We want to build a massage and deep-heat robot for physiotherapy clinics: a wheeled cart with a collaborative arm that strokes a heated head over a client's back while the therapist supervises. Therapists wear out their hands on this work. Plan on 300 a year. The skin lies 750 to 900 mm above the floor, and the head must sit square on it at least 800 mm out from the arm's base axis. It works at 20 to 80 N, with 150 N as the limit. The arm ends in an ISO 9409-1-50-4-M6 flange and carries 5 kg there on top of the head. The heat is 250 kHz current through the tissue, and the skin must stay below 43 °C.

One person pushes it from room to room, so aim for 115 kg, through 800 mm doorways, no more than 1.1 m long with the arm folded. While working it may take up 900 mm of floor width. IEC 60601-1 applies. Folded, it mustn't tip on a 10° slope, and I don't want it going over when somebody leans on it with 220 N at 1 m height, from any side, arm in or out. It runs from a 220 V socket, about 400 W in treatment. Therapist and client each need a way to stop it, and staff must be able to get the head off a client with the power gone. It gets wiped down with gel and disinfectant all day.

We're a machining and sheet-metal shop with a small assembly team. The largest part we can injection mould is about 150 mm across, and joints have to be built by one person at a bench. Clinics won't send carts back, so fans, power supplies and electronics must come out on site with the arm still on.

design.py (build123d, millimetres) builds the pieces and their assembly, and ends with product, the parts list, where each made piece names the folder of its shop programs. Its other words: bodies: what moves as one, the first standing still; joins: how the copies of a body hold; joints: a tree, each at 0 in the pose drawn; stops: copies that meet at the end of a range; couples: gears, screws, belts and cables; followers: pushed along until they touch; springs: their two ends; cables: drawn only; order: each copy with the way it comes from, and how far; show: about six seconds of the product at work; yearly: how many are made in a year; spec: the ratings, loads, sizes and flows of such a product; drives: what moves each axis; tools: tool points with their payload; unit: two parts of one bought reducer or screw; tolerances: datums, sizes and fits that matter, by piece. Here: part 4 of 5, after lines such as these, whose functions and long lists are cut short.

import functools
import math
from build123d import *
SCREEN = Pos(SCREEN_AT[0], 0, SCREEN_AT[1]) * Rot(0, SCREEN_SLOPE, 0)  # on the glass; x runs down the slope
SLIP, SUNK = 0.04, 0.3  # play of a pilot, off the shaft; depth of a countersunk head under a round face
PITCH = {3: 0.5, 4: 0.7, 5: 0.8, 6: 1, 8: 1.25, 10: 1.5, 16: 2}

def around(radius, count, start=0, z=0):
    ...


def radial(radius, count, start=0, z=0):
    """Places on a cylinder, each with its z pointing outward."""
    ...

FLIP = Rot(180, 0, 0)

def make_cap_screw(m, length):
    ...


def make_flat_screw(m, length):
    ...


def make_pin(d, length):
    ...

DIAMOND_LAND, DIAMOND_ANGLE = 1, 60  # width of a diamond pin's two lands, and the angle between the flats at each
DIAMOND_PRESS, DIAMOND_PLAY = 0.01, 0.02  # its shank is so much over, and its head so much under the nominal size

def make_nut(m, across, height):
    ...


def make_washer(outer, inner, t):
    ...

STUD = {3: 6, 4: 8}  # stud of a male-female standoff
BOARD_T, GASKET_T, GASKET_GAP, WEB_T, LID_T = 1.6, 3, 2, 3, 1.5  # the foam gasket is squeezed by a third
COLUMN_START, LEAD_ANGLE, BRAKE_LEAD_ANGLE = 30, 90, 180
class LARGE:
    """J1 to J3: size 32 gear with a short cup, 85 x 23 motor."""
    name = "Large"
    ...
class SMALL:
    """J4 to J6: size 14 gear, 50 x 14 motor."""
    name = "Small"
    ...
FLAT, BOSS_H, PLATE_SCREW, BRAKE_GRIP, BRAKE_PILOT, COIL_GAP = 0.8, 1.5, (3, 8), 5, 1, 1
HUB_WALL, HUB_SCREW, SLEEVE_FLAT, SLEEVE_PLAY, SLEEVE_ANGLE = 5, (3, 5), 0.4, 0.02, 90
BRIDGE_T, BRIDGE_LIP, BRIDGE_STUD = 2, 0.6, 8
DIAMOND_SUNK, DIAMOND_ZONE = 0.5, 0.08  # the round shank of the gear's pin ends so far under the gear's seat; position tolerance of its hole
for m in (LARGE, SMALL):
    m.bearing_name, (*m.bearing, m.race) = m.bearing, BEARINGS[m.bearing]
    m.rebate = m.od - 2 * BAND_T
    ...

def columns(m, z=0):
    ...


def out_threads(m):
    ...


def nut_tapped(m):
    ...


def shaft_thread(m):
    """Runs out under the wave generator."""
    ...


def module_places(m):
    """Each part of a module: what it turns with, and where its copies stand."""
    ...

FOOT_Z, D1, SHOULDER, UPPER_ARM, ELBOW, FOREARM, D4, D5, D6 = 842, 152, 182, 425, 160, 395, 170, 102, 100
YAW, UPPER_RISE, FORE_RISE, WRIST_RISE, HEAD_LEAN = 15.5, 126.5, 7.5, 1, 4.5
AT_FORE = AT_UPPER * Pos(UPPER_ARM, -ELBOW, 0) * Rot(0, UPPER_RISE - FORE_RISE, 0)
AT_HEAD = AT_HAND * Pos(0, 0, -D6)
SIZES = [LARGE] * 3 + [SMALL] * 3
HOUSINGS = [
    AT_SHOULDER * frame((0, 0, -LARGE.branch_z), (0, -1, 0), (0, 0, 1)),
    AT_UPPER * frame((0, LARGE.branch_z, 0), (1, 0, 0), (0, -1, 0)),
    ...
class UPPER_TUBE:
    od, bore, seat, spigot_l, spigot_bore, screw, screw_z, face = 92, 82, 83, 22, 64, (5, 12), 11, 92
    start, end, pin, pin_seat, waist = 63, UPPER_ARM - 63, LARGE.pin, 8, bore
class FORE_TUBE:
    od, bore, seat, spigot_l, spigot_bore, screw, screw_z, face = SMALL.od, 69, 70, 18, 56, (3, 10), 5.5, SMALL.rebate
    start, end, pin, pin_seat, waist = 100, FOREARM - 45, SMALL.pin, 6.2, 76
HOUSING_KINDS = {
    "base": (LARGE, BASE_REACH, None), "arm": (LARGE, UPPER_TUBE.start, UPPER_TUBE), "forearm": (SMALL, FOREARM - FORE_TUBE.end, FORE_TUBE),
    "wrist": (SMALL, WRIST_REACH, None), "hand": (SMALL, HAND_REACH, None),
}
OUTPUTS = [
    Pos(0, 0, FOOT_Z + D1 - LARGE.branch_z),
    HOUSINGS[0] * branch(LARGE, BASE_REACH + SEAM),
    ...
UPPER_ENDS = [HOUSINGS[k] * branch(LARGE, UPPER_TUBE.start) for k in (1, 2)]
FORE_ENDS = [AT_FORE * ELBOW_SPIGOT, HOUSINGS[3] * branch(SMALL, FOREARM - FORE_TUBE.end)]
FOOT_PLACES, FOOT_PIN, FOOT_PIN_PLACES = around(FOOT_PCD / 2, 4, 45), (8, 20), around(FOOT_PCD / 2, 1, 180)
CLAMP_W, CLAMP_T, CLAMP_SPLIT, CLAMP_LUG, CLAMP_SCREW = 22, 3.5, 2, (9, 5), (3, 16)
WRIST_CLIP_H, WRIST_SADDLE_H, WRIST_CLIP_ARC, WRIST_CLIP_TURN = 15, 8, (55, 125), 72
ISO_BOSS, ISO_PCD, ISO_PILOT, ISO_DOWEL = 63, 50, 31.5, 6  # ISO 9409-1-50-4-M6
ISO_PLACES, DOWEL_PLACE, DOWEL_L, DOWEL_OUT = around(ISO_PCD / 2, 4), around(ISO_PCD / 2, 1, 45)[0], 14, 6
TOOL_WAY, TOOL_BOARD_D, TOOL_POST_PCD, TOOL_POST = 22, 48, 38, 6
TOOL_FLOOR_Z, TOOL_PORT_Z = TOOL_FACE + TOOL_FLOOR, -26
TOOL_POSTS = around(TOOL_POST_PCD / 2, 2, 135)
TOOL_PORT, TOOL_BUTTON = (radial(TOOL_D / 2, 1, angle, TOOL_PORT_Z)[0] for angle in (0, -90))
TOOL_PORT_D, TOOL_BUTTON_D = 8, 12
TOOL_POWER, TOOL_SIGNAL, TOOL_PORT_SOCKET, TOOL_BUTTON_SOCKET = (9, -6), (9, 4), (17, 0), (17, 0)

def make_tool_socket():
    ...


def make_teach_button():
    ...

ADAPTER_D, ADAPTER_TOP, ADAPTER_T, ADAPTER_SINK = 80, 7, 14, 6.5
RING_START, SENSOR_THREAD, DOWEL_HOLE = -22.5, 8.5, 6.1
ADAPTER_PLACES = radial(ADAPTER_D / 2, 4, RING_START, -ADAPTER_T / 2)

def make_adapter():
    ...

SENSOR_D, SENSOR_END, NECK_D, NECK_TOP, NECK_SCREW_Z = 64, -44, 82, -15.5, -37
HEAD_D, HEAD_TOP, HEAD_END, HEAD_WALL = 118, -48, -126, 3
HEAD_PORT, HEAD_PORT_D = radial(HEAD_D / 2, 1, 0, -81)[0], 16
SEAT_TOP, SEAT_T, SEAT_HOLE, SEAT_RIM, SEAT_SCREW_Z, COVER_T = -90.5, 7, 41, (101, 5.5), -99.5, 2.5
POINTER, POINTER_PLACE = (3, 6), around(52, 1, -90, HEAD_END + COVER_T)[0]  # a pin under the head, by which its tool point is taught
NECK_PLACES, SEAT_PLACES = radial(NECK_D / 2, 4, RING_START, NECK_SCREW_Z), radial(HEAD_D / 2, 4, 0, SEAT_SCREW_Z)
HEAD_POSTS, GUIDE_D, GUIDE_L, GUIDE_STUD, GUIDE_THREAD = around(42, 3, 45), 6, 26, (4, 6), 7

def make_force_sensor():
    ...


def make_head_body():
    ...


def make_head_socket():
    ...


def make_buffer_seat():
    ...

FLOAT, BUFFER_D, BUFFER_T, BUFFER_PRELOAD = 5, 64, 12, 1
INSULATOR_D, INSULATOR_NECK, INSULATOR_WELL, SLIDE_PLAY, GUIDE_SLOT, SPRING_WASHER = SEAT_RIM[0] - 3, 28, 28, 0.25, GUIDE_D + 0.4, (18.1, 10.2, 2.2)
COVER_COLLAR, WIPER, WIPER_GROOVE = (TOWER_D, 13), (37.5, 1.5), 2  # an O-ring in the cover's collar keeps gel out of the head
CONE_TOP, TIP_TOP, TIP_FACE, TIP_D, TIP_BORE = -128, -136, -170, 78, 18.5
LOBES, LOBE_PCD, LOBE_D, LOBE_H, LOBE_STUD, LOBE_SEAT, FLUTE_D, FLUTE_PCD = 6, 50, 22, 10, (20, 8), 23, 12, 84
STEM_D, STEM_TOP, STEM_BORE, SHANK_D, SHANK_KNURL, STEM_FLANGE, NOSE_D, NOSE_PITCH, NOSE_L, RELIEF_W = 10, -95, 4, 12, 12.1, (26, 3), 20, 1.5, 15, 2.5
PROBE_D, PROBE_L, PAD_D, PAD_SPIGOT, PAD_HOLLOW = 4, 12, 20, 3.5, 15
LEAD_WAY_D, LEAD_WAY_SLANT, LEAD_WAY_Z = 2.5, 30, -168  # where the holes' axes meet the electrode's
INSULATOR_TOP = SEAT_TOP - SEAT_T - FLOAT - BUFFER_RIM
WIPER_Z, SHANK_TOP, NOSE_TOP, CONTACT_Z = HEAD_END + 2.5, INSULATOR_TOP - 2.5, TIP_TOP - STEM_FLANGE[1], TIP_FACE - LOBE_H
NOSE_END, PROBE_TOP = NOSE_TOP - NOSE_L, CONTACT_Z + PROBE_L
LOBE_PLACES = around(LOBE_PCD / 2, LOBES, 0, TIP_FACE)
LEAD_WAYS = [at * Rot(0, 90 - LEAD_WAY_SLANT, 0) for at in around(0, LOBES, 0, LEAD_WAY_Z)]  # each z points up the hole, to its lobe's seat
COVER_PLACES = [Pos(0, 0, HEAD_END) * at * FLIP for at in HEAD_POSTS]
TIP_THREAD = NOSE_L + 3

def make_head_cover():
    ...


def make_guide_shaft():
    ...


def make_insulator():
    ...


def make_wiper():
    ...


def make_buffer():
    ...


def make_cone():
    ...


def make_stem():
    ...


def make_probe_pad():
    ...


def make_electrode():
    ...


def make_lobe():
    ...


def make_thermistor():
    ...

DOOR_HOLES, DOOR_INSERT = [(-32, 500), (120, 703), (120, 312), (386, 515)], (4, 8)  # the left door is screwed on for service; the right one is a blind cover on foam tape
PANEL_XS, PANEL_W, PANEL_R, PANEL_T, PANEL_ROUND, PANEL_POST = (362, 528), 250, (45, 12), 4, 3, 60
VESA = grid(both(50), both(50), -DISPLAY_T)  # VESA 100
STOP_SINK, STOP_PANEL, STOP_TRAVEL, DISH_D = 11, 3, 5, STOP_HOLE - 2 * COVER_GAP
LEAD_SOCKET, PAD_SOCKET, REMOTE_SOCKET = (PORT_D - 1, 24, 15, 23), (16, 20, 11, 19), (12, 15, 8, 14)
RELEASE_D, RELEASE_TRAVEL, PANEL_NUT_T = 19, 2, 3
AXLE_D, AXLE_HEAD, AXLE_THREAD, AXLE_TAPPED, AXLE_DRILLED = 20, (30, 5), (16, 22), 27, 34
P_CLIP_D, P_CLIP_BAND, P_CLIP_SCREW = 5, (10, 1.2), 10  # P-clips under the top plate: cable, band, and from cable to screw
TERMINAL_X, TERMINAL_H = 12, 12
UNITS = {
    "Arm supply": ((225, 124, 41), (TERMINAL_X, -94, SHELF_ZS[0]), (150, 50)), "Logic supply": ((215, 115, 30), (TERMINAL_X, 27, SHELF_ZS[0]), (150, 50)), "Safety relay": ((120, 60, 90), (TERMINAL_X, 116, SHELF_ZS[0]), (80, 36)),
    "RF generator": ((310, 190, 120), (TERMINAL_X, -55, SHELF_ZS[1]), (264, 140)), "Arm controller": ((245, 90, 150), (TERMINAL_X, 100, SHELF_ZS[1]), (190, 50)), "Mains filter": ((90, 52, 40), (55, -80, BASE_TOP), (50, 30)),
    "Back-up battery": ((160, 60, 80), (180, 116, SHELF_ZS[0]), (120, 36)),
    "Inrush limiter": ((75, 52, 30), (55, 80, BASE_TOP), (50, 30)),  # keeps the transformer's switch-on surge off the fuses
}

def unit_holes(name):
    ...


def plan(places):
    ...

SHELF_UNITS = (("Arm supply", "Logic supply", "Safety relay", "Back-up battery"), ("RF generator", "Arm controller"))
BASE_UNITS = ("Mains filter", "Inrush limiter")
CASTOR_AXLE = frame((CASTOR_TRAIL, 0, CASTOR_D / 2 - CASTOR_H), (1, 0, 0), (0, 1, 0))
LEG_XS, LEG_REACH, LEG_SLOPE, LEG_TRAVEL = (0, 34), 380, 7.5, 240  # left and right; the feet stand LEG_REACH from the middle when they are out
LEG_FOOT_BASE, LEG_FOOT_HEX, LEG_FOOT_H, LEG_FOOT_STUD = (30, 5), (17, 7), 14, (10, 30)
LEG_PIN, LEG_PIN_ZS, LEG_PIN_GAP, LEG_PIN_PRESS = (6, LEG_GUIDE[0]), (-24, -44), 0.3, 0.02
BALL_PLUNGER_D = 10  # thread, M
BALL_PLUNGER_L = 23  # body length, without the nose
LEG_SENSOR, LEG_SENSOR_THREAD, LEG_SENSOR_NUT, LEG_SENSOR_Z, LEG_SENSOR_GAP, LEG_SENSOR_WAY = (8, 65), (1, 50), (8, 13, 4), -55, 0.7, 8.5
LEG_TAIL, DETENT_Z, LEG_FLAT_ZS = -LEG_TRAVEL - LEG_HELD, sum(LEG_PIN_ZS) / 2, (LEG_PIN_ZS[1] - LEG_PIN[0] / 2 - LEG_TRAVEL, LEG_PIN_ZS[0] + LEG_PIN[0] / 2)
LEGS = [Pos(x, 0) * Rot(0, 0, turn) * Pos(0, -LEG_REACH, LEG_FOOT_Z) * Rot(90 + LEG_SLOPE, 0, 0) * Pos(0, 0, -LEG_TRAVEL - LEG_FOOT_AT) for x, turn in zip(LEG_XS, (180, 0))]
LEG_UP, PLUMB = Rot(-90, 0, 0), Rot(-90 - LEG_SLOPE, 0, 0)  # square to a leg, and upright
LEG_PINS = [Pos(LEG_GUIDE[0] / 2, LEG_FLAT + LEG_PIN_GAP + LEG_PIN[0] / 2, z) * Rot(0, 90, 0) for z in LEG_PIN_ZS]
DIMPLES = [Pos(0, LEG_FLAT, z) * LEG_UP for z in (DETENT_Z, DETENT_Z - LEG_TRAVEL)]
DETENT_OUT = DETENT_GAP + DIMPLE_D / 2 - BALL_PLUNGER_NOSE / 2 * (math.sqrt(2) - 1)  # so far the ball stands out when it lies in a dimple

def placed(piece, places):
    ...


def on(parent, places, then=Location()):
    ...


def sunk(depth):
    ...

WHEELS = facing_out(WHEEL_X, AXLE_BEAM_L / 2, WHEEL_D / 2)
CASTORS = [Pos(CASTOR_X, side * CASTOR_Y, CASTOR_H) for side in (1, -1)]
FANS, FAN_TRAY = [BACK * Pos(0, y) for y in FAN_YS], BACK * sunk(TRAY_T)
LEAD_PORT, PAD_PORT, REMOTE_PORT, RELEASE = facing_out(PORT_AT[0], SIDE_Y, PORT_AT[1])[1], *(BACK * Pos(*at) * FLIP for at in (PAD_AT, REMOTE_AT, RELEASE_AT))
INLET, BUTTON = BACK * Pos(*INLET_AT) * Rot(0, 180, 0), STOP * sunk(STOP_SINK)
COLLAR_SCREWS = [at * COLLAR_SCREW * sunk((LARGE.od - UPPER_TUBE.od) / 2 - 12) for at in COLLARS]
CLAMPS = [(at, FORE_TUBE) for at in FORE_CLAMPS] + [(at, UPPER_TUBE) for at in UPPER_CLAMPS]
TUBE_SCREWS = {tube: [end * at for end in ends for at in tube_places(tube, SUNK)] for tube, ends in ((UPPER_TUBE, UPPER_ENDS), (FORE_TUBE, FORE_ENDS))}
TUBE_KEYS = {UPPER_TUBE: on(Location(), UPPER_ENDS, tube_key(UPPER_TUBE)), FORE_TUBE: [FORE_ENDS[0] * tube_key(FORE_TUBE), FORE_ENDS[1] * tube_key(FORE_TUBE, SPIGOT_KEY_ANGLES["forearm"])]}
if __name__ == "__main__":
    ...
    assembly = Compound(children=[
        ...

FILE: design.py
        *placed(make_cap_screw(3, 6), on(OUTPUTS[5] * Pos(0, 0, TOOL_FLOOR_Z + TOOL_POST + BOARD_T), TOOL_POSTS)),  # Tool board screw
        OUTPUTS[5] * TOOL_PORT * make_tool_socket(),  # Tool socket-1
        OUTPUTS[5] * TOOL_BUTTON * make_teach_button(),  # Teach button-1
        AT_HEAD * DOWEL_PLACE * sunk(DOWEL_OUT) * make_pin(ISO_DOWEL, DOWEL_L),  # Dowel-1
        AT_HEAD * make_adapter(),  # Adapter-1
        *placed(make_cap_screw(6, 16), on(AT_HEAD * sunk(ADAPTER_T - ADAPTER_SINK), ISO_PLACES, FLIP)),  # Adapter bolt
        AT_HEAD * make_force_sensor(),  # Force sensor-1
        *placed(make_flat_screw(3, 30), on(AT_HEAD, ADAPTER_PLACES, sunk(SUNK))),  # Sensor screw
        AT_HEAD * make_head_body(),  # Head body-1
        *placed(make_flat_screw(3, 16), on(AT_HEAD, NECK_PLACES, sunk(SUNK))),  # Neck screw
        AT_HEAD * HEAD_PORT * make_head_socket(),  # Head socket-1
        AT_HEAD * make_buffer_seat(),  # Buffer seat-1
        *placed(make_flat_screw(3, 8), on(AT_HEAD, SEAT_PLACES, sunk(0.1))),  # Seat screw
        *placed(make_guide_shaft(), on(AT_HEAD * Pos(0, 0, SEAT_TOP - SEAT_T), HEAD_POSTS, FLIP)),  # Guide shaft
        AT_HEAD * Pos(0, 0, SEAT_TOP - SEAT_T - BUFFER_T) * make_buffer(),  # Buffer-1
        AT_HEAD * make_insulator(),  # Insulator-1
        AT_HEAD * Pos(0, 0, WIPER_Z) * make_wiper(),  # Wiper-1
        AT_HEAD * make_head_cover(),  # Head cover-1
        AT_HEAD * POINTER_PLACE * sunk(POINTER[1]) * make_pin(*POINTER),  # Pointer pin-1
        *placed(make_flat_screw(3, 8), on(AT_HEAD, COVER_PLACES, sunk(0.1))),  # Cover screw
        AT_HEAD * make_cone(),  # Electrode cone-1
        AT_HEAD * make_stem(),  # Electrode stem-1
        AT_HEAD * make_probe_pad(),  # Probe pad-1
        AT_HEAD * make_electrode(),  # Electrode-1
        *placed(make_lobe(), on(AT_HEAD, LOBE_PLACES)),  # Lobe
        *placed(make_thermistor(), on(AT_HEAD, [*LOBE_PLACES, Pos(0, 0, TIP_FACE)], sunk(LOBE_H))),  # Thermistor
        AT_HEAD * Pos(0, 0, INSULATOR_TOP) * make_washer(22, 10.5, 1),  # Electrode terminal-1
        AT_HEAD * Pos(0, 0, INSULATOR_TOP + 1) * make_washer(*SPRING_WASHER),  # Spring washer-1
        AT_HEAD * Pos(0, 0, INSULATOR_TOP + 1 + SPRING_WASHER[2]) * make_nut(STEM_D, 16, 8.4),  # Electrode nut-1
    ])


# ---------------------------------------------------------------- product: pieces
ALU, CAST, STEEL, SHEET, STAINLESS, ACETAL = "aluminium 6061-T6", "aluminium A356", "mild steel S235", "steel DC01", "stainless steel 316", "acetal (POM)"
WHITE, ARM_WHITE, GREY, DARK, SILVER, BLACK = "#e9eaee paint", "#d6d6d8 paint", "#7c7d80 paint", "#58595c plastic", "#cfcfd1 plastic", "black plastic"
MADE = {
    "Base plate": (STEEL, GREY), "Post": (STEEL, GREY), "Rail": (STEEL, GREY), "Top plate": (STEEL, GREY), "Mounting plate": (STEEL, "zinc steel"), "Castor beam": (STEEL, "zinc steel"), "Axle beam": (STEEL, "zinc steel"),
    "Stabiliser guide": (ALU, "dark grey aluminium"), "Stabiliser leg": ("steel C45", "chrome"),
    "Shelf": (SHEET, "zinc steel"), "Stop stay": (STEEL, "zinc steel"), "Nose stay": (STEEL, "zinc steel"), "Rear panel": (STEEL, WHITE), "Fan tray": (SHEET, WHITE),
    **{name: (STEEL, "zinc steel") for name in ("Screen bracket", "Screen carrier", "Stop plate")}, "Lead peg": (STAINLESS, "stainless steel"),
    "Left shell": ("ABS", WHITE), "Right shell": ("ABS", WHITE), "Left skirt": ("ABS", GREY), "Right skirt": ("ABS", GREY), "Skirt block": ("ABS", BLACK), "Side disc": ("ABS", WHITE),
    "Door": ("ABS", WHITE), "Service door": ("ABS", WHITE), **{name: ("ABS", "#e9eaee plastic") for name in ("Left door frame", "Right door frame", "Seam strip")}, "Top panel": ("ABS", GREY), "Stop dish": ("ABS", WHITE), "Window rim": (ALU, "aluminium"), "Window pane": ("acrylic", "#101a0c plastic"),
    "Bezel": (ALU, "chrome"), "Deck trim": (ALU, GREY), "Deck seal": ("foam", DARK), "Panel seal": ("foam", DARK), "Bezel seal": ("foam", DARK), "Foot": (ALU, ARM_WHITE),
    **{f"{kind.capitalize()} housing": (CAST, ARM_WHITE) for kind in HOUSING_KINDS}, "Elbow": (CAST, ARM_WHITE), "Upper arm tube": (ALU, ARM_WHITE), "Forearm tube": (ALU, ARM_WHITE), "Collar": (ACETAL, DARK),
    **{f"{m.name} {part}": kind for m in (LARGE, SMALL) for part, kind in {
        "output flange": ("aluminium 7075-T6", "aluminium"), "carrier": (ALU, "aluminium"), "end plate": (ALU, "aluminium"), "rotor shaft": ("steel C45", "blackened steel"), "wave nut": ("steel C45", "blackened steel"), "sleeve": ("stainless steel 304", "stainless steel"),
        "drive board": ("FR4", "green plastic"), "gasket": ("foam", DARK), "cap": ("ABS", DARK), "lid": ("ABS", "#b4b5b7 plastic"), "band": ("silicone", SILVER), "bridge": (ALU, "aluminium")}.items()},
    "Tool band": ("silicone", SILVER), **{name: ("PETG", SILVER) for name in ("Forearm clip", "Upper arm clip", "Wrist clip")},
    "Tool flange": (ALU, ARM_WHITE), "Tool board": ("FR4", "green plastic"), "Adapter": (ALU, ARM_WHITE), "Head body": (ALU, ARM_WHITE), "Buffer seat": (ALU, "aluminium"), "Buffer": ("foam", DARK),
    "Insulator": (ACETAL, BLACK), "Head cover": (ALU, ARM_WHITE), "Electrode cone": (ACETAL, DARK), "Electrode": (STAINLESS, "chrome"), "Lobe": (STAINLESS, "chrome"),
    "Electrode stem": (STAINLESS, "stainless steel"), "Probe pad": ("ABS", SILVER),
}


def xyz(point):
    return [round(v, 4) for v in Vector(point)]


def spot(at, *point):
    return xyz((at * Pos(*point or (0, 0, 0))).position)


def way(at, *direction):
    return xyz((at * Pos(*direction or (0, 0, 1))).position - at.position)


def threads(d, places, z0, z1, male=False, pitch=None):
    return [{"male": male, "d": d, "pitch": pitch or PITCH[d], "from": spot(at, 0, 0, z0), "to": spot(at, 0, 0, z1)} for at in places]


def unit(name, material, finish, grams, *thread_lists):
    return {"bought": name, "material": material, "finish": finish, "grams": grams, **({"threads": sum(thread_lists, [])} if thread_lists else {})}


def cap_screw(m, length):
    return {"bought": f"ISO4762 M{m}x{length}"}


def flat_screw(m, length):
    return {"bought": f"ISO10642 M{m}x{length}"}


HERE = [Location()]


def pin(d, length):
    return {"bought": f"ISO2338 {d}x{length}"}


def diamond_pin(d, length, shank_l):
    name = f"diamond locating pin {d} x {length}, hardened and ground, shank {d} p6 x {shank_l:g}, head {d - DIAMOND_PLAY:g} over lands of {DIAMOND_LAND}"
    return unit(name, "steel", "steel", round(0.0053 * d * d * length, 1))


def standoff(m, length, stud=None):
    stud = stud or STUD[m]
    return unit(f"male-female hexagon standoff M{m} x {length} + {stud}, brass", "brass", "brass", round(0.022 * m * m * length, 1), threads(m, HERE, 0, -stud, True), threads(m, HERE, length, length - min(length - 1, 7)))


def panel_socket(name, nut, size, text):
    return {name: unit(f"insulated panel socket M{size[0]} x 1, {text}", "PA6", BLACK, round(size[0] ** 2 / 42), threads(size[0], HERE, 0, -13, True, 1)),
            nut: unit(f"panel nut M{size[0]} x 1", "PA6", BLACK, round(size[0] / 20, 1), threads(size[0], HERE, 0, PANEL_NUT_T, False, 1))}


def module_units(m, gear, motor, brake, grams):
    case, output, cup, wave, stack, coils, rotor, coil, disc, seal = grams
    bearing, sleeve_bearing, hub_screw = {"bought": f"BEARING {m.bearing_name}"}, {"bought": f"BEARING {m.sleeve_bearing}"}, {"bought": "ISO4026 M{}x{}".format(*HUB_SCREW)}
    return {f"{m.name} {part}": entry for part, entry in {
        "gear case": unit(gear, "steel", "steel", case, threads(m.carrier_screw[0], around(m.carrier_pcd / 2, 4, 45, m.gear_back), 0, 0.3 - m.cover_t)),
        "gear output": unit(gear, "steel", "steel", output, threads(m.out_screw[0], out_threads(m), 0, m.out_t - 3)),
        "flexspline": unit(gear, "steel", "steel", cup), "wave generator": unit(gear, "steel", "steel", wave), "input seal": unit(gear, "rubber NBR", "black rubber", round(m.hub_d / 12, 1)),
        "stator": unit(motor, "electrical steel", "steel", stack), "windings": unit(motor, "copper", "copper", coils), "rotor": unit(motor, "steel", "blackened steel", rotor),
        "brake": unit(brake, "steel", "zinc steel", coil, threads(3, columns(m, m.column_z), 0, -STUD[3] - 1)), "brake disc": unit(brake, "steel", "blackened steel", disc),
        "motor ring": unit(f"magnetic ring {m.ring_ds[1]} mm on a set-screw hub", "aluminium", BLACK, round(m.ring_ds[1] / 3), threads(HUB_SCREW[0], [m.ring_screw], -FLAT + 0.5, -HUB_SCREW[1])),
        "output ring": unit(f"two-track magnetic ring {m.ring_ds[0]} mm, for 19 bits", "steel", BLACK, round(m.ring_ds[0] / 6)),
        "reader": unit(f"dual magnetic encoder reader {m.brake_d} mm, 19-bit absolute, 3.3 V", "FR4", "green plastic", round(m.brake_d / 6)),
        "lip seal": unit(f"rotary lip seal {m.land} x {m.mouth} x {m.seal_w}, NBR", "rubber NBR", "black rubber", seal),
        "sleeve seal": unit("rotary lip seal {} x {} x {}, NBR".format(m.sleeve, *m.sleeve_seal), "rubber NBR", "black rubber", round(m.sleeve / 13, 1)),
        "outer ring": bearing, "inner ring": bearing, "sleeve outer ring": sleeve_bearing, "sleeve inner ring": sleeve_bearing,
        "wave spring": unit(f"wave spring washer for a {m.bearing[1]} mm bearing, free height {m.spring_h + 1}, working height {m.spring_h}", "spring steel", "steel", 1),
        "gear screw": cap_screw(*m.gear_screw), "output screw": cap_screw(*m.out_screw), "carrier screw": cap_screw(*m.carrier_screw), "brake screw": cap_screw(*m.brake_screw),
        "plate screw": flat_screw(*PLATE_SCREW), "cap screw": flat_screw(3, 8), "seam screw": flat_screw(*m.seam_screw),
        "sleeve screw": hub_screw, "ring screw": hub_screw, "gear pin": diamond_pin(*m.diamond), "flange pin": pin(*m.pin),
        **{f"{post} standoff": standoff(3, length, stud) for post, length, stud in zip(("reader", "board", "cap"), m.standoffs, (None, BRIDGE_STUD, None))},
    }.items()}


def console_unit(name, text, grams):
    return {name: unit(text, "aluminium", "aluminium", grams, threads(4, unit_holes(name), 0, 6))}


WHEEL_NAME, CASTOR_NAME = "ball-bearing wheel 200 x 50, polyurethane tread, bore 20, hub 60, 400 kg", "twin-wheel castor 75, 87 high, M10 x 15, brake, 75 kg"
FAN_NAME, STOP_NAME = "axial fan 120 x 120 x 25 with closed corners, 24 V 3.8 W, 135 m3/h", "emergency stop switch with a tall 30 mm head, twist release, for a 22 mm hole, two NC contacts, 24 V 3 A"
LEAD_POLES = "one RF pole, 4 kV 2 A, and eight signal poles"
DETENT_NAME = f"ball plunger M{BALL_PLUNGER_D} x {BALL_PLUNGER_L}, socket, steel, 20 to 40 N"
RELEASE_NAME = "flush push button 19 mm, momentary, one NO contact, 60 V 2 A"
BOUGHT = {
    **module_units(LARGE, "hollow strain wave reducer, size 32, short cup, 100:1, 151 N m average, 233 N m peak, with crossed roller bearing and input seal", "frameless servo motor 85 x 23, delta, 48 V 18 A, 2.4 N m, 6.7 N m peak", "spring-applied brake 80 x 18, 48 V 8 W, 2 N m", (1350, 350, 115, 325, 291, 170, 191, 420, 40, 12)),
    **module_units(SMALL, "hollow strain wave reducer, size 14, 100:1, with crossed roller bearing and input seal", "frameless servo motor 50 x 14, 48 V 4.4 A, 0.42 N m, 1.2 N m peak", "spring-applied brake 54 x 12, 48 V 4 W, 0.4 N m", (310, 95, 15, 30, 69, 43, 49, 130, 15, 6)),
    **console_unit("Arm supply", "enclosed power supply with terminal cover, 220 V to 48 V 12.5 A, 600 W", 980), **console_unit("Logic supply", "enclosed power supply with terminal cover, 220 V to 24 V 8.8 A, 200 W", 660),
    **console_unit("Safety relay", "two-channel safety relay, 24 V coil, with three instant contacts and a 60 V 25 A contactor delayed by 0.3 s", 650), **console_unit("RF generator", "RF generator module 250 kHz 150 W, 220 V, floating output, interlock and thermistor inputs, covered terminals", 5200),
    **console_unit("Arm controller", "robot controller, 24 V 30 W, CAN, with two-channel stop input and brake resistor for 48 V 15 A", 2100), **console_unit("Mains filter", "medical mains filter 250 V 10 A, covered terminals", 300),
    **console_unit("Back-up battery", "NiMH back-up battery 48 V 0.8 Ah in a case, with charger, fuse and thermistor, covered terminals", 900),
    **console_unit("Inrush limiter", "inrush current limiter 250 V 10 A, 13 ohm, bypassed by its relay after 0.3 s, with thermal fuse, covered terminals", 140),
    "Transformer": unit("potted toroidal isolating transformer 220 V : 220 V, 800 VA, with thermal fuse", "electrical steel", BLACK, 7000),
    "Mains inlet": unit("power entry module C14, 250 V 10 A, with two-pole switch, two T5A fuses and insulating boot", "PA6", BLACK, 28),
    "Touchscreen": unit("12.5 inch touchscreen computer, 24 V 25 W, VESA 100", "glass", "#15202e plastic", 1900, threads(4, VESA, 0, 8)),
    "Wheel": unit(WHEEL_NAME, "cast iron", GREY, 3200), "Tread": unit(WHEEL_NAME, "polyurethane", DARK, 400),
    "Axle": unit("low-head shoulder screw 20 x 60, M16, head 30 x 5, 10.9", "steel", "blackened steel", 205, threads(16, HERE, 0, -AXLE_THREAD[1], True)),
    "Castor stem": unit(CASTOR_NAME, "steel", "zinc steel", 35, threads(10, HERE, 0, 15, True)), "Castor body": unit(CASTOR_NAME, "PA6", BLACK, 95), "Castor wheels": unit(CASTOR_NAME, "PA6", BLACK, 140),
    "Levelling foot": unit("levelling foot, fixed base M{} x {}, base {}, 150 kg".format(*LEG_FOOT_STUD, LEG_FOOT_BASE[0]), "steel", BLACK, 26, threads(LEG_FOOT_STUD[0], HERE, 0, LEG_FOOT_STUD[1], True)),
    "Leg plunger": unit(DETENT_NAME, "mild steel", "blackened steel", 10.8, threads(BALL_PLUNGER_D, HERE, -BALL_PLUNGER_L, 0, True)), "Leg plunger ball": unit(DETENT_NAME, "hardened steel", "steel", 0.9),
    "Leg sensor": unit("inductive sensor M8 x 1, 65 long, flush, range 1.5 mm, PNP 24 V, plug M8", "brass", "nickel", 16, threads(LEG_SENSOR[0], HERE, 0, LEG_SENSOR_THREAD[1], True, LEG_SENSOR_THREAD[0])),
    "Levelling nut": {"bought": "ISO4035 M10"}, "Leg sensor nut": {"bought": "ISO4035 M8x1"}, "Leg pin": pin(*LEG_PIN), "Stabiliser bolt": cap_screw(8, 25),
    "Fan frame": unit(FAN_NAME, "PBT", BLACK, 110), "Fan rotor": unit(FAN_NAME, "PBT", BLACK, 45), "Fan guard": unit("wire finger guard for a 120 mm fan", "steel", "nickel", 30),
    "Stop switch": unit(STOP_NAME, "PA6", "#e0474b plastic", 14, threads(22, HERE, 0, -13, True, 1.5)), "Stop head": unit(STOP_NAME, "PA6", "#e0474b plastic", 14),
    "Stop contacts": unit(STOP_NAME, "PA6", BLACK, 28), "Stop nut": unit("ring nut M22 x 1.5", "PA6", BLACK, 4, threads(22, HERE, 0, -6, False, 1.5)),
    **panel_socket("Panel socket", "Socket nut", LEAD_SOCKET, LEAD_POLES), **panel_socket("Pad socket", "Pad socket nut", PAD_SOCKET, "two poles, 4 kV 2 A"),
    **panel_socket("Remote socket", "Remote socket nut", REMOTE_SOCKET, "four poles, 24 V 1 A"),
    "Release switch": unit(RELEASE_NAME, "stainless steel", "stainless steel", 16, threads(RELEASE_D, HERE, 0, -22, True, 1)), "Release head": unit(RELEASE_NAME, "stainless steel", "stainless steel", 3),
    "Release nut": unit(f"panel nut M{RELEASE_D} x 1", "brass", "nickel", 3, threads(RELEASE_D, HERE, 0, PANEL_NUT_T, False, 1)),
    "Head socket": unit(f"insulated panel socket M16 x 1, {LEAD_POLES}", "brass", "nickel", 18, threads(HEAD_PORT_D, HERE, 0, -16, True, 1)),
    "Tool socket": unit("M8 panel socket, 8 pins, 24 V 1.5 A", "brass", "nickel", 5, threads(TOOL_PORT_D, HERE, 0, -13, True, 1)),
    "Teach button": unit("flush piezo push button, M12 x 1, 24 V", "aluminium", SILVER, 5, threads(TOOL_BUTTON_D, HERE, 0, -14, True, 1)),

    "Force sensor": unit("six-axis force and torque sensor 64 x 43, 300 N, 24 V, CAN", "aluminium", BLACK, 240, threads(3, radial(ISO_PILOT / 2, 4, RING_START, -ADAPTER_T / 2) + radial(SENSOR_D / 2, 4, RING_START, NECK_SCREW_Z), 0, -SENSOR_THREAD)),
    "Thermistor": unit(f"NTC thermistor probe 10 k, {PROBE_D} x {PROBE_L}, tip-sensing, 1 s, in a plastic sheath, insulated for 4 kV", "PBT", SILVER, 0.3),
    "Earth washer": unit("toothed lock washer M5, DIN 6798 A", "spring steel", "zinc steel", 0.3), "Earth terminal": unit("ring terminal M5, 2.5 mm2", "copper", "tin", 1), "Electrode terminal": unit("ring terminal M10, 1.5 mm2", "copper", "tin", 2.5),
    "Spring washer": unit("spring lock washer M10, DIN 127 B, 10.2 x 18.1 x 2.2", "spring steel", "zinc steel", 2.6), "Transformer washer": unit("large washer ISO7093 M8, 24 x 2", "mild steel", "zinc steel", 6.2),
    "Cable clip": {**unit(f"nylon P-clip {P_CLIP_D} mm, 10 wide, M4, black", "PA6", BLACK, 0.55), "flexible": True},
    "Dowel": pin(ISO_DOWEL, DOWEL_L), "Foot pin": pin(*FOOT_PIN), "Pointer pin": pin(*POINTER), "Upper tube pin": pin(*UPPER_TUBE.pin), "Forearm tube pin": pin(*FORE_TUBE.pin),
    "Door insert": {"bought": "INSERT M{}x{}".format(*DOOR_INSERT)}, "Clinch nut": {"bought": "CLINCH M6"}, "Collar screw": {"bought": "ISO4026 M4x12"}, "Wiper": {"bought": "ORING {}x{}".format(*WIPER)},
    "Guide shaft": unit(f"hardened stainless linear shaft {GUIDE_D} x {GUIDE_L}, with an M4 stud and an M3 thread", "stainless steel", "stainless steel", 6,
                        threads(GUIDE_STUD[0], HERE, 0, -GUIDE_STUD[1], True), threads(3, HERE, GUIDE_L, GUIDE_L - GUIDE_THREAD)),
    "Panel standoff": standoff(4, PANEL_POST), "Tool standoff": standoff(3, TOOL_POST),
    "Fan nut": {"bought": "ISO4032 M4"}, "Earth nut": {"bought": "ISO4032 M5"}, "Inlet nut": {"bought": "ISO4032 M3"}, "Clamp nut": {"bought": "ISO4032 M3"}, "Electrode nut": {"bought": "ISO4032 M10"},
    "Bolt": cap_screw(8, 25), "Transformer bolt": cap_screw(8, 80), "Earth screw": cap_screw(5, 12), "Filter screw": cap_screw(4, 12), "Unit screw": cap_screw(4, 6), "Frame screw": cap_screw(4, 10), "Bracket screw": cap_screw(5, 10), "Fan screw": cap_screw(4, 35),
    "Tray screw": cap_screw(4, 8), "Carrier screw": cap_screw(5, 10), "Stop screw": flat_screw(3, 8),
    "Screen screw": cap_screw(4, 10), "Block screw": cap_screw(5, 20), "Clamp screw": cap_screw(*CLAMP_SCREW), "Tool board screw": cap_screw(3, 6), "Adapter bolt": cap_screw(6, 16), "Sensor screw": flat_screw(3, 30),
    "Neck screw": flat_screw(3, 16), "Cover screw": flat_screw(3, 8), "Inlet screw": flat_screw(3, 10), "Panel screw": flat_screw(4, 10), "Door frame screw": flat_screw(4, 16), "Seat screw": flat_screw(3, 8),
    "Upper tube screw": flat_screw(*UPPER_TUBE.screw), "Forearm tube screw": flat_screw(*FORE_TUBE.screw), "Door screw": {**flat_screw(4, 10), "finish": WHITE},
}
CUT_THREADS = {"Electrode stem": threads(NOSE_D, HERE, NOSE_END, NOSE_TOP - RELIEF_W, True, NOSE_PITCH) + threads(STEM_D, HERE, STEM_TOP, SHANK_TOP + RELIEF_W, True),
               "Electrode": threads(NOSE_D, HERE, NOSE_TOP, NOSE_TOP - TIP_THREAD, False, NOSE_PITCH)}
for m in (LARGE, SMALL):
    CUT_THREADS[f"{m.name} rotor shaft"] = threads(m.journal, HERE, m.shaft_z, m.shaft_z + shaft_thread(m), True, m.nut_pitch)
    CUT_THREADS[f"{m.name} wave nut"] = threads(m.journal, HERE, m.wave_z, m.wave_z - nut_tapped(m), False, m.nut_pitch)


def housing_tolerances(m):
    """The gear's seat, its pilot bore and the hole for its pin locate a housing."""
    seat, pilot, hole = [-m.gear_pcd / 2, 0, m.seat_z], [-m.pilot / 2, 0, (m.seat_z + m.ring_z) / 2], spot(m.gear_pin, m.pin[0] / 2, 0, -m.pin_seat / 2)
    return {"datums": [seat, pilot, hole], "features": [{"at": hole, "size": "H7", "position": DIAMOND_ZONE}]}


# ---------------------------------------------------------------- product: bodies and joints
def run(name, first, last=None):
    return [f"{name}-{n}" for n in range(first, (last or first) + 1)]


def ones(*names):
    return [f"{name}-1" for name in names]


def of_joint(k, *parts):
    m, names = SIZES[k], []
    for part in parts:
        count = len(module_places(m)[part][1])
        names += run(f"{m.name} {part}", k % 3 * count + 1, (k % 3 + 1) * count)
    return names


def carried(k, by):
    return of_joint(k, *(part for part, (side, _) in module_places(SIZES[k]).items() if side == by))


AXES = ["base", "shoulder", "elbow", "wrist 1", "wrist 2", "wrist 3"]
LINKS = ["console", "turret", "upper arm", "forearm", "wrist", "hand", "tool"]
HOUSED_IN, DRIVES_LINK = [LINKS[k] for k in (1, 2, 2, 3, 4, 5)], [LINKS[k] for k in (0, 1, 3, 4, 5, 6)]
HOUSING_COPIES = ["Base housing-1", "Arm housing-1", "Arm housing-2", "Forearm housing-1", "Wrist housing-1", "Hand housing-1"]
BANDS = run("Large band", 1, 3) + run("Small band", 1, 2) + ["Tool band-1"]
SOCKET_COPIES = ["Foot-1", "Base housing-1", "Elbow-1", "Wrist housing-1", "Hand housing-1", "Tool flange-1"]
FOLD = UPPER_RISE - FORE_RISE
RANGES = [(-175 - YAW, 175 - YAW), (-85 - UPPER_RISE, 265 - UPPER_RISE), (-160 - FOLD, 160 - FOLD), (-175 + FORE_RISE - WRIST_RISE, 175 + FORE_RISE - WRIST_RISE), (-265 + HEAD_LEAN, 85 + HEAD_LEAN), (-175, 175)]

BODIES = {link: [] for link in LINKS}
for k in range(6):
    BODIES[HOUSED_IN[k]] += [HOUSING_COPIES[k], *carried(k, "housing")]
    BODIES[DRIVES_LINK[k]] += [BANDS[k], *carried(k, "output")]
    BODIES[f"{AXES[k]} rotor"] = carried(k, "rotor")
BODIES["upper arm"] += ones("Upper arm tube", "Upper arm clip") + run("Upper tube screw", 1, 16) + run("Upper tube pin", 1, 2) + run("Collar", 1, 2) + run("Collar screw", 1, 2) + ["Clamp screw-4", "Clamp nut-4"]
BODIES["forearm"] += ones("Elbow", "Forearm tube") + run("Forearm tube screw", 1, 16) + run("Forearm tube pin", 1, 2) + run("Small band", 3, 4) + run("Forearm clip", 1, 3) + run("Clamp screw", 1, 3) + run("Clamp nut", 1, 3)
BODIES["hand"] += ["Wrist clip-1"]
BODIES["tool"] += (ones("Tool flange", "Tool board", "Tool socket", "Teach button", "Adapter", "Force sensor", "Head body", "Head socket", "Buffer seat", "Buffer", "Head cover", "Pointer pin", "Dowel")
                   + [copy for name, count in (("Tool standoff", 2), ("Tool board screw", 2), ("Adapter bolt", 4), ("Sensor screw", 4), ("Neck screw", 4), ("Seat screw", 4), ("Guide shaft", 3), ("Cover screw", 3)) for copy in run(name, 1, count)])
BODIES["electrode"] = ones("Electrode", "Electrode stem", "Electrode cone", "Insulator", "Wiper", "Probe pad", "Electrode terminal", "Spring washer", "Electrode nut") + run("Lobe", 1, LOBES) + run("Thermistor", 1, LOBES + 1)
BODIES["stop head"], BODIES["release head"] = ["Stop head-1"], ["Release head-1"]


def hinge(name, fixed, moving, at, **more):
    return {"name": name, "type": "hinge", "on": fixed, "moves": moving, "at": spot(at), "axis": way(at), **more}


def slide(name, at, **more):
    return {"name": name, "type": "slide", "on": "console", "moves": name, "at": spot(at), "axis": way(at), **more}


def detent(n):
    return [f"Leg plunger ball-{n}", f"Stabiliser leg-{n}"]


HANDS = ((1, "left"), (2, "right"))
JOINTS = [hinge(AXES[k], LINKS[k], LINKS[k + 1], HOUSINGS[k], range=[round(v, 1) for v in RANGES[k]]) for k in range(6)]
JOINTS += [hinge(f"{AXES[k]} rotor", HOUSED_IN[k], f"{AXES[k]} rotor", HOUSINGS[k]) for k in range(6)]
JOINTS += [{"name": "stop button", "type": "slide", "on": "console", "moves": "stop head", "at": spot(BUTTON), "axis": way(BUTTON, 0, 0, -1), "range": [0, STOP_TRAVEL]},
           {"name": "release button", "type": "slide", "on": "console", "moves": "release head", "at": spot(RELEASE), "axis": way(RELEASE, 0, 0, -1), "range": [0, RELEASE_TRAVEL]},
           {"name": "electrode", "type": "slide", "on": "tool", "moves": "electrode", "at": spot(AT_HEAD, 0, 0, HEAD_END), "axis": way(AT_HEAD), "range": [0, FLOAT]}]
for n, side in HANDS:
    BODIES.update({f"{side} wheel": [f"Wheel-{n}", f"Tread-{n}"], f"{side} castor": [f"Castor body-{n}"], f"{side} castor wheels": [f"Castor wheels-{n}"], f"fan {n}": [f"Fan rotor-{n}"]})
    JOINTS += [hinge(f"{side} wheel", "console", f"{side} wheel", WHEELS[n - 1]), hinge(f"{side} castor", "console", f"{side} castor", CASTORS[n - 1]),
               hinge(f"{side} castor wheels", f"{side} castor", f"{side} castor wheels", CASTORS[n - 1] * CASTOR_AXLE), hinge(f"fan {n}", "console", f"fan {n}", FANS[n - 1])]
    BODIES.update({f"{side} stabiliser": [f"{name}-{n}" for name in ("Stabiliser leg", "Levelling foot", "Levelling nut")], f"{side} detent": [f"Leg plunger ball-{n}"]})
    JOINTS += [slide(f"{side} stabiliser", LEGS[n - 1], range=[0, LEG_TRAVEL], holds_by=detent(n)), slide(f"{side} detent", LEGS[n - 1] * DIMPLES[0], range=[0, round(DETENT_OUT, 2)])]

# The screws of the arm and the head, the wave nuts, the electrode, the axles, the ball plungers and the castors' stems are set with thread locker, which isn't listed
JOINS = [[post, plate, "weld"] for post in run("Post", 1, 4) for plate in ones("Base plate", "Top plate")]
JOINS += [[rail, f"Post-{post}", "weld"] for rail, posts in zip(run("Rail", 1, 4), ((3, 4), (1, 2)) * 2) for post in posts]
SKIRT_BLOCKS = {"Left": (1, 2, 5), "Right": (3, 4, 6)}
for n, side in ((1, "Left"), (2, "Right")):
    # The shell's sides spring over the posts, and each skirt half comes off by three screws. The window's rim lies in sealant.
    JOINS += [[copy, f"{side} shell-1", "glue"] for copy in (f"{side} door frame-1", f"Window rim-{n}", *run("Seam strip", 1, 3))] + [[f"Window pane-{n}", f"Window rim-{n}", "glue"], [f"Bezel seal-{n}", "Bezel-1", "glue"]]
    JOINS += [[f"Skirt block-{j}", f"{side} skirt-1", "glue"] for j in SKIRT_BLOCKS[side]]
    JOINS += [[f"Side disc-{n}", f"{side} skirt-1", "glue"]]
JOINS += [[insert, "Left door frame-1", "press"] for insert in run("Door insert", 1, 4)] + [["Door-1", "Right door frame-1", "glue"]]
JOINS += [[*ones(*pair), "glue"] for pair in (("Left shell", "Right shell"), ("Bezel", "Touchscreen"), ("Deck trim", "Foot"), ("Deck seal", "Deck trim"), ("Probe pad", "Electrode"), ("Buffer", "Buffer seat"))]
JOINS += [["Stop dish-1", "Stop plate-1", "glue"]] + [[seal, "Top panel-1", "glue"] for seal in run("Panel seal", 1, 4)]  # the dish on tape that peels off; the seals are self-adhesive
JOINS += [["Wrist clip-1", "Small cap-3", "glue"]] + [[*ones(*pair), "press"] for pair in (("Clinch nut", "Rear panel"), ("Dowel", "Tool flange"), ("Foot pin", "Mounting plate"), ("Pointer pin", "Head cover"), ("Electrode stem", "Insulator"))]
JOINS += [[lobe, "Electrode-1", "press"] for lobe in run("Lobe", 1, LOBES)] + [[*pair, "glue"] for pair in zip(run("Thermistor", 1, LOBES + 1), run("Lobe", 1, LOBES) + ones("Probe pad"))]
JOINS += [[*pair, "press"] for pair in zip(run("Upper tube pin", 1, 2) + run("Forearm tube pin", 1, 2), run("Arm housing", 1, 2) + ones("Elbow", "Forearm housing"))]
JOINS += [[copy, f"Stabiliser guide-{n}", "press"] for n in (1, 2) for copy in run("Leg pin", 2 * n - 1, 2 * n)]
JOINS += [[clip, f"{link} tube-1", "clamp"] for link, count in (("Forearm", 3), ("Upper arm", 1)) for clip in run(f"{link} clip", 1, count)]
JOINS += [[band, host, "press"] for band, host in zip(BANDS + run("Small band", 3, 4), SOCKET_COPIES + ["Forearm tube-1"] * 2)]  # stretched on, and rolled aside to reach the screws
for k in range(6):
    JOINS += [[*of_joint(k, part, host), "glue"] for part, host in (("stator", "carrier"), ("rotor", "rotor shaft"), ("output ring", "sleeve"))]  # retaining compound
    JOINS += [[of_joint(k, "outer ring")[0], *of_joint(k, "carrier"), "glue"]]
    JOINS += [[*of_joint(k, "lid", "cap"), "glue"]]  # on tape that peels off, to reach the cap's screws
    JOINS += [[copy, *of_joint(k, host), "press"] for part, host in (("inner ring", "rotor shaft"), ("flange pin", "output flange"), ("sleeve outer ring", "bridge"), ("sleeve seal", "wave nut")) for copy in of_joint(k, part)]
    JOINS += [[copy, HOUSING_COPIES[k], "press"] for copy in of_joint(k, "lip seal", "gear pin")]


# ---------------------------------------------------------------- product: order of assembly
ABOVE, BELOW, LEFT, RIGHT, AHEAD, BEHIND = [0, 0, 1], [0, 0, -1], [0, 1, 0], [0, -1, 0], [1, 0, 0], [-1, 0, 0]


def put(names, origin=None, travel=40, **more):
    return {"put": [names] if isinstance(names, str) else names, **({"from": origin, "travel": travel} if origin else {}), **more}


def each(names, places, travel=25, **more):
    """One step for each copy, along the z of its place."""
    return [put(name, way(at), travel, **more) for name, at in zip(names, places)]


def built(name, steps, origin, travel):
    return [{"group": name, "steps": steps}, put(f"@{name}", origin, travel)]


def joint_steps(k):
    """The cartridge is built on its gear and goes into the housing from the output end; it comes apart the same way."""
    m, at = SIZES[k], HOUSINGS[k]
    back, front, part = way(at), way(at, 0, 0, -1), functools.partial(of_joint, k)
    bearings = list(zip(part("outer ring"), part("inner ring")))
    nut = [put(part("wave nut")), put(part("sleeve seal"), front, 10)]
    cartridge = [put(part("gear case", "gear output", "flexspline", "wave generator", "input seal")), put(part("carrier"), back, 10), put(part("carrier screw"), back, 70), put(list(bearings[0]), back, 70), put(part("stator", "windings"), back, 60),
                 put(part("rotor shaft"), back, 100), *built(f"{AXES[k]} nut", nut, front, 35), put(part("rotor"), back, 80), put(list(bearings[1]), back, 50), put(part("wave spring"), back, 50), put(part("end plate"), back, 50),
                 *each(part("plate screw"), on(at, m.plate_places)), put(part("brake", "brake disc"), back), put(part("brake screw"), back), put(part("motor ring"), back), put(part("ring screw"), way(at * m.ring_screw)),
                 put(part("reader standoff"), back, 15)]
    flange = [put(part("output flange")), *each(part("flange pin"), on(OUTPUTS[k], (m.out_pin, m.key_pin)))]
    keys = {1: ("Upper tube pin-1", TUBE_KEYS[UPPER_TUBE][0]), 2: ("Upper tube pin-2", TUBE_KEYS[UPPER_TUBE][1]), 3: ("Forearm tube pin-2", TUBE_KEYS[FORE_TUBE][1])}
    return [put(HOUSING_COPIES[k]), *([put(keys[k][0], way(keys[k][1]))] if k in keys else []), put(part("gear pin"), front), *built(f"{AXES[k]} cartridge", cartridge, front, m.top), put(part("gear screw"), front, 50), put(part("lip seal"), front, 15),
            *built(f"{AXES[k]} flange", flange, front, 20), put(part("output screw"), front),
            *built(f"{AXES[k]} sleeve", [put(part("sleeve")), put(part("output ring"), back)], back, m.top + 30), put(part("reader"), back),
            *built(f"{AXES[k]} bridge", [put(part("bridge")), put(part("sleeve outer ring", "sleeve inner ring"), front)], back, 25), put(part("board standoff"), back, 25),
            put(part("sleeve screw"), way(OUTPUTS[k] * m.sleeve_screw), 50),  # with the sleeve pushed back until the output ring's hub meets its bearing
            *(put(part(name), back, 25) for name in ("drive board", "cap standoff"))]


def joined(k):
    return [*each(of_joint(k, "seam screw"), on(OUTPUTS[k], SIZES[k].seam_places)), put(BANDS[k], in_place="opened")]


def capped(k):
    return [put(of_joint(k, name), way(HOUSINGS[k])) for name in ("gasket", "cap", "cap screw", "lid")]


def joint(k, origin):
    return built(f"{AXES[k]} joint", joint_steps(k), origin, 40)


def shelf_steps(n, first):
    names = SHELF_UNITS[n - 1]
    steps = [put(f"Shelf-{n}"), put(ones(*names), ABOVE), put(run("Unit screw", first, first + 4 * len(names) - 1), BELOW, 15)]
    return built(f"shelf {n}", steps, LEFT, 380) + [put(run("Frame screw", 2 * n - 1, 2 * n), LEFT)]


SIDES = ((1, "Left", LEFT, RIGHT), (2, "Right", RIGHT, LEFT))


def wheel_steps(n, side, outward, inward):
    return [put([f"Wheel-{n}", f"Tread-{n}"], outward, 70), put(f"Axle-{n}", outward, 100), put([f"Castor stem-{n}", f"Castor body-{n}", f"Castor wheels-{n}"], BELOW)]


def stabiliser_steps(n, side, outward, inward):
    at, up = LEGS[n - 1], way(LEGS[n - 1] * LEG_UP)
    steps = [put(f"Stabiliser guide-{n}"), put(f"Stabiliser leg-{n}", way(at), 10 - LEG_TAIL), put(run("Leg pin", 2 * n - 1, 2 * n), way(at * LEG_PINS[0]), 50), put([f"Leg plunger-{n}", f"Leg plunger ball-{n}"], up, 60),
             put(f"Leg sensor-{n}", up, 50), put(f"Leg sensor nut-{n}", up), *built(f"{side} levelling foot", [put(f"Levelling foot-{n}"), put(f"Levelling nut-{n}", ABOVE)], BELOW, 40)]
    return built(f"{side} stabiliser", steps, BELOW, 50) + [put(run("Stabiliser bolt", 2 * n - 1, 2 * n), ABOVE)]


def skirt_steps(n, side, outward, inward):
    blocks = [f"Skirt block-{j}" for j in SKIRT_BLOCKS[side]]
    steps = [put(f"{side} skirt-1"), put(blocks[:2], inward), put(blocks[2], BEHIND), put(f"Side disc-{n}", outward)]
    return built(f"{side} skirt", steps, outward, 280) + [put([f"Block screw-{j}" for j in SKIRT_BLOCKS[side]], ABOVE, 110)]


def shell_steps(n, side, outward, inward):
    steps = [put(f"{side} shell-1"), put(f"{side} door frame-1", inward), put(f"Window rim-{n}", outward), put(f"Window pane-{n}", inward)]
    return [*steps, put(run("Door insert", 1, 4), outward)] if side == "Left" else built("right shell", [*steps, put("Panel socket-1", outward), put("Socket nut-1", inward)], outward, 40)


def both_sides(steps):
    return [step for side in SIDES for step in steps(*side)]


def clamp_steps(j, clip, travel):
    at = CLAMPS[j][0]
    return [put(clip, way(UPPER_ENDS[0] if j == 3 else FORE_ENDS[0]), travel), put(f"Clamp screw-{j + 1}", way(at, 0, 1, 0), 20), put(f"Clamp nut-{j + 1}", way(at, 0, -1, 0), 10)]


UPPER_WAY, FORE_WAY, HEAD_UP, HEAD_DOWN, BEHIND_SCREEN = way(UPPER_ENDS[0]), way(FORE_ENDS[0]), way(AT_HEAD), way(AT_HEAD, 0, 0, -1), way(SCREEN, 0, 0, -1)
ORDER = [
    put("Base plate-1"), put(run("Post", 1, 4), ABOVE), put("Top plate-1", ABOVE), put(run("Rail", 1, 4), ABOVE), put(ones("Castor beam", "Axle beam"), BELOW), put("Nose stay-1", ABOVE), put(run("Bolt", 1, 5), ABOVE),
    *both_sides(wheel_steps), put("Mounting plate-1", ABOVE), put(run("Bolt", 6, 9), ABOVE), put("Foot pin-1", ABOVE),
    put("Transformer-1", LEFT, 280), put("Transformer washer-1", ABOVE), put("Transformer bolt-1", ABOVE, 90), put(ones(*BASE_UNITS), ABOVE), put(run("Filter screw", 1, 4 * len(BASE_UNITS)), BELOW),
    *(put(run(name, 1, 3), ABOVE) for name in ("Earth washer", "Earth terminal", "Earth screw")), put(run("Cable clip", 1, 5), BELOW), put(run("Frame screw", 13, 17), BELOW),
    *both_sides(stabiliser_steps), *both_sides(skirt_steps),
    *built("rear panel", [put("Rear panel-1"), put("Clinch nut-1", AHEAD), put("Mains inlet-1", BEHIND), put(run("Inlet screw", 1, 2), BEHIND), put(run("Inlet nut", 1, 2), AHEAD),
                          put(ones("Pad socket", "Remote socket"), BEHIND), put(ones("Release switch", "Release head"), BEHIND),
                          put(ones("Pad socket nut", "Remote socket nut", "Release nut"), AHEAD), put("Earth screw-4", BEHIND), put("Earth washer-4", AHEAD), put("Earth terminal-4", AHEAD), put("Earth nut-1", AHEAD)], BEHIND, 100),
    put(run("Frame screw", 5, 8), BEHIND), put("Screen bracket-1", ABOVE), put(run("Bracket screw", 1, 2), ABOVE, 20), put(run("Panel standoff", 1, 2), ABOVE), put("Stop stay-1", AHEAD), put(run("Frame screw", 9, 12), AHEAD),
    put("Foot-1", ABOVE), put(run("Bolt", 10, 13), ABOVE),
    *built("shell", [*both_sides(shell_steps), put(run("Seam strip", 1, 2), BEHIND), put("Seam strip-3", BELOW)], ABOVE, 780), put(run("Door frame screw", 1, 4), LEFT), put(run("Door frame screw", 5, 8), RIGHT),
    *shelf_steps(1, 1), *shelf_steps(2, 17),
    *built("fan tray", [put("Fan tray-1"), *(put([f"Fan frame-{n}", f"Fan rotor-{n}"], AHEAD) for n in (1, 2)), put(run("Fan guard", 1, 2), AHEAD), put(run("Fan screw", 1, 8), BEHIND), put(run("Fan nut", 1, 8), AHEAD)], BEHIND, 70),
    put(run("Tray screw", 1, 4), BEHIND),
    *built("stop button", [put("Stop plate-1"), put(ones("Stop switch", "Stop head"), AHEAD), put("Stop nut-1", BEHIND), put("Stop contacts-1", BEHIND)], AHEAD, 70), put(run("Stop screw", 1, 2), AHEAD), put("Stop dish-1", AHEAD, 50),
    {"group": "screen", "steps": [put("Touchscreen-1"), put("Bezel-1", BEHIND_SCREEN, 60), *(put(seal, BEHIND_SCREEN, 60) for seal in run("Bezel seal", 1, 2)), put("Screen carrier-1", BEHIND_SCREEN), put(run("Screen screw", 1, 4), BEHIND_SCREEN)]},
    put("@screen", path=[way(SCREEN, 0, 0, 36), [120, 0, 0]]), put(run("Carrier screw", 1, 2), ABOVE, 70),
    *built("top panel", [put("Top panel-1"), put(run("Panel seal", 1, 4), BELOW, 20)], ABOVE, 20), put(run("Panel screw", 1, 2), ABOVE, 20), put("Lead peg-1", BEHIND),
    *built("deck trim", [put("Deck trim-1"), put("Deck seal-1", BELOW)], ABOVE, 70), put("Door-1", RIGHT), put("Service door-1", LEFT), put(run("Door screw", 1, 4), LEFT),
    *joint(0, ABOVE), *joined(0), *joint(1, way(HOUSINGS[1])), *joined(1),
    put("Upper arm tube-1", UPPER_WAY), *each(run("Upper tube screw", 1, 8), TUBE_SCREWS[UPPER_TUBE]), put("Collar-1", UPPER_WAY, 320), *clamp_steps(3, "Upper arm clip-1", 280), put("Collar-2", UPPER_WAY), *joint(2, UPPER_WAY),
    *each(run("Upper tube screw", 9, 16), TUBE_SCREWS[UPPER_TUBE][8:], aside={"Collar-2": way(UPPER_ENDS[1], 0, 0, 40)}), *each(run("Collar screw", 1, 2), COLLAR_SCREWS),
    put("Elbow-1", way(HOUSINGS[2], 0, 0, -1)), *joined(2), put("Forearm tube pin-1", way(TUBE_KEYS[FORE_TUBE][0])), put("Forearm tube-1", FORE_WAY), *(step for j in range(3) for step in clamp_steps(j, f"Forearm clip-{j + 1}", 250)),
    *joint(3, FORE_WAY), *each(run("Forearm tube screw", 1, 16), TUBE_SCREWS[FORE_TUBE]), put(run("Small band", 3, 4), in_place="opened"),
    *joint(4, way(HOUSINGS[3], 0, 0, -1)), *joined(3), *joint(5, way(HOUSINGS[4], 0, 0, -1)), *joined(4),
    *built("tool flange", [put("Tool flange-1"), put("Dowel-1", HEAD_DOWN), put(run("Tool standoff", 1, 2), HEAD_UP), put("Tool board-1", HEAD_UP), put(run("Tool board screw", 1, 2), HEAD_UP), *each(ones("Tool socket", "Teach button"), on(OUTPUTS[5], (TOOL_PORT, TOOL_BUTTON)))], HEAD_DOWN, 30),
    *joined(5), *(step for k in range(6) for step in capped(k)),
    put("Adapter-1", HEAD_DOWN), put(run("Adapter bolt", 1, 4), HEAD_DOWN), put("Force sensor-1", HEAD_DOWN), *each(run("Sensor screw", 1, 4), on(AT_HEAD, ADAPTER_PLACES), 35),
    *built("head", [put("Head body-1"), put("Head socket-1", way(AT_HEAD * HEAD_PORT)),
                    *built("float", [put("Electrode stem-1"), put("Electrode cone-1", HEAD_UP, 50), put("Head cover-1", HEAD_UP, 50), put("Pointer pin-1", HEAD_DOWN),
                                     *built("insulator", [put("Insulator-1"), put("Wiper-1", in_place="opened")], HEAD_UP, 50),
                                     *(put(name, HEAD_UP, 50) for name in ones("Electrode terminal", "Spring washer", "Electrode nut")),
                                     *built("buffer seat", [put("Buffer seat-1"), put("Buffer-1", HEAD_DOWN), put(run("Guide shaft", 1, 3), HEAD_DOWN)], HEAD_UP, 65), put(run("Cover screw", 1, 3), HEAD_DOWN, 12),
                                     # The thermistors' leads lie loose in the stem while the electrode is screwed on, and are wired to the socket before the head is closed
                                     *built("electrode", [put("Electrode-1"), put(run("Lobe", 1, LOBES), HEAD_DOWN), put(run("Thermistor", 1, LOBES), HEAD_DOWN)], HEAD_DOWN, 50),
                                     *built("probe pad", [put("Probe pad-1"), put(f"Thermistor-{LOBES + 1}", HEAD_DOWN)], HEAD_DOWN, 20)], HEAD_DOWN, 65),
                    *each(run("Seat screw", 1, 4), on(AT_HEAD, SEAT_PLACES))], HEAD_DOWN, 40),
    *each(run("Neck screw", 1, 4), on(AT_HEAD, NECK_PLACES)),
    put("Wrist clip-1", way(HOUSINGS[5] * Rot(0, 0, WRIST_CLIP_TURN), 0, 1, 0), 20),
]


# ---------------------------------------------------------------- product: cables
SOCKET_H = 2  # of a lead over its board, where it leaves its plug
SIGNAL_D, BRAKE_LEAD_D = 1.6, 1.2
PROBE_LEAD_D, PROBE_BUNDLE, HEAD_LEAD_X, HEAD_LEAD_Z, RF_LEAD_AT = 0.9, 1, 33, -56, (-10, 6)
LANE_TURNS = (90, 90, -90, 90, 90, -90)  # of the row of leads in each output flange
BUS_LEADS = ("grey rubber", "black rubber", "red rubber")  # the CAN pair twisted with the release line; 0 V; 48 V
XT30_ORDER = (0, 2, 1)  # each lead's place in the row at the large boards: an XT30's plus pole lies beside the signal socket

def cable(d, finish, *legs):
    """A cable along the corners of its legs (body, place, points), bent to a little over three diameters."""
    corners = [(body, (at * Pos(*p)).position) for body, at, points in legs for p in points]
    heading = [(b - a).normalized() for (_, a), (_, b) in zip(corners, corners[1:])]
    through = [(*corners[0], heading[0])]
    for (body, corner), into, out in zip(corners[1:], heading, heading[1:]):
        lead = 3.15 * d * math.tan(math.radians(into.get_angle(out)) / 2)
        through += [(body, corner - into * lead, into), (body, corner + out * lead, out)] if lead > 0.1 else [(body, corner, into)]
    return {"d": d, "finish": finish, "through": [[body, xyz(p), xyz(direction)] for body, p, direction in (*through, (*corners[-1], heading[-1]))]}


def plug_z(m):
    return m.board_z + BOARD_T + SOCKET_H


def mouth(signal, power, pitch, n):
    """How far from the axis and how far aside lead n of the bus leaves its plug."""
    return signal if n == 0 else (power[0], power[1] + math.copysign(pitch, power[1] - signal[1]) * (n - 1.5))


def lane(m, n):
    """The bus's three leads run side by side."""
    return (n - 1) * (m.core_d + 0.5)


def sleeve_run(k, n, outward):
    """From a drive board down its hollow shaft, where the bus twists."""
    m, at = SIZES[k], HOUSINGS[k]
    (distance, aside), end = mouth(m.shaft_signal, m.shaft_power, m.power_pitch, n), OUTPUTS[k] * Rot(0, 0, LANE_TURNS[k])
    twist = math.degrees(math.atan2(*spot(at.inverse() * end, 1, 0, 0)[1::-1]))
    return [(HOUSED_IN[k], at, [(aside, -distance, plug_z(m)), (lane(m, n), 0, plug_z(m)), (lane(m, n), 0, m.column_z)][::outward]), (HOUSED_IN[k], at * Rot(0, 0, twist / 2), [(lane(m, n), 0, m.column_z / 2)]),
            (DRIVES_LINK[k], end, [(lane(m, n), 0, 0)])][::outward]


def branch_run(k, n, outward):
    """From a drive board past its flat and past the motor into the branch."""
    m = SIZES[k]
    distance, aside = mouth(m.branch_signal, m.branch_power, m.power_pitch, n)
    return HOUSED_IN[k], HOUSINGS[k], [(distance, aside, plug_z(m)), (m.way_r, aside, plug_z(m)), (m.way_r, -lane(m, n), m.branch_z)][::outward]


def module_leads(k):
    """Motor, brake and encoder: each lead comes up past a flat of the board to its socket under the cap."""
    m, body, at = SIZES[k], HOUSED_IN[k], HOUSINGS[k]
    lead = lambda angle, radius, y, z, distance, aside: (body, at * Rot(0, 0, angle), [(math.sqrt(radius ** 2 - y * y), y, z), (m.way_r, y, z), (m.way_r, aside, plug_z(m)), (distance, aside, plug_z(m))])
    phases = [lead(LEAD_ANGLE, m.motor_d / 2 - m.rim, lane(m, n), m.lead_z, m.motor_socket[0], (n - 1) * m.phase_pitch - m.motor_socket[1]) for n in range(3)]
    brake, encoder = (lead(BRAKE_LEAD_ANGLE, m.brake_d / 2, -aside, z, distance, -aside) for (distance, aside), z in ((m.brake_socket, m.column_z - 4), (m.encoder_socket, m.reader_z + BOARD_T / 2)))
    return [*(cable(m.core_d, "red rubber", phase) for phase in phases), cable(BRAKE_LEAD_D, "blue rubber", brake), cable(SIGNAL_D, "grey rubber", encoder)]


def bus_leads(n):
    """One lead of the bus in each of its seven links, from the controller to the tool board. The power pair changes places in the forearm."""
    i = XT30_ORDER[n]
    (y, z), (distance, aside) = plan(around(1.3, 3, 180))[i], mouth(TOOL_SIGNAL, TOOL_POWER, SMALL.power_pitch, n)
    console = [*overhead(terminal("Arm controller", i - 4), -29, 720), (-80, BUS_CLIP + y, 770), (-80, BUS_CLIP + y, CLIP_Z + z), (-40, BUS_CLIP + y, CLIP_Z + z), (0, lane(LARGE, i), CLIP_Z + z)]
    links = [(LARGE, ("console", Location(), console), *sleeve_run(0, i, -1)), (LARGE, branch_run(0, i, 1), *sleeve_run(1, i, -1)), (LARGE, branch_run(1, i, 1), branch_run(2, i, -1)),
             (SMALL, *sleeve_run(2, i, 1), ("forearm", AT_FORE, [(0, 0, lane(LARGE, i)), (FOREARM / 2, (n - i) * LARGE.core_d, lane(SMALL, n))]), branch_run(3, n, -1)),
             (SMALL, *sleeve_run(3, n, 1), branch_run(4, n, -1)), (SMALL, *sleeve_run(4, n, 1), branch_run(5, n, -1)),
             (SMALL, *sleeve_run(5, n, 1), ("tool", OUTPUTS[5], [(0, -lane(SMALL, n), TOOL_PLUG_Z), (-distance, aside, TOOL_PLUG_Z)]))]
    return [cable(m.core_d if n else SIGNAL_D, BUS_LEADS[n], *legs) for m, *legs in links]


def probe_lead(n):
    """From a thermistor up the stem, over the seat's tower and down to the head's socket; the lobes' six leads lie round the pad's."""
    x, y, _ = spot(around(PROBE_BUNDLE, LOBES)[n]) if n < LOBES else (0, 0, 0)
    start = [(0, 0, PROBE_TOP)]
    if n < LOBES:
        on_way = lambda radius: spot(LEAD_WAYS[n], 0, 0, radius / math.cos(math.radians(LEAD_WAY_SLANT)))
        start = [spot(LOBE_PLACES[n], 0, 0, PROBE_TOP - TIP_FACE), on_way(LOBE_PCD / 2), on_way(PROBE_BUNDLE)]
    port = spot(HEAD_PORT, x, y, -16)
    over = [(x, y, HEAD_LEAD_Z - x), (HEAD_LEAD_X - x, y, HEAD_LEAD_Z - x), (HEAD_LEAD_X - x, y, port[2]), port]
    return cable(PROBE_LEAD_D, "grey rubber", ("electrode", AT_HEAD, [*start, (x, y, STEM_TOP)]), ("tool", AT_HEAD, over))


def terminal(name, n):
    x, y, z = UNITS[name][1]
    return x, y + 9.5 * n, z + TERMINAL_H


def wire(d, finish, *points):
    return cable(d, finish, ("console", Location(), points))
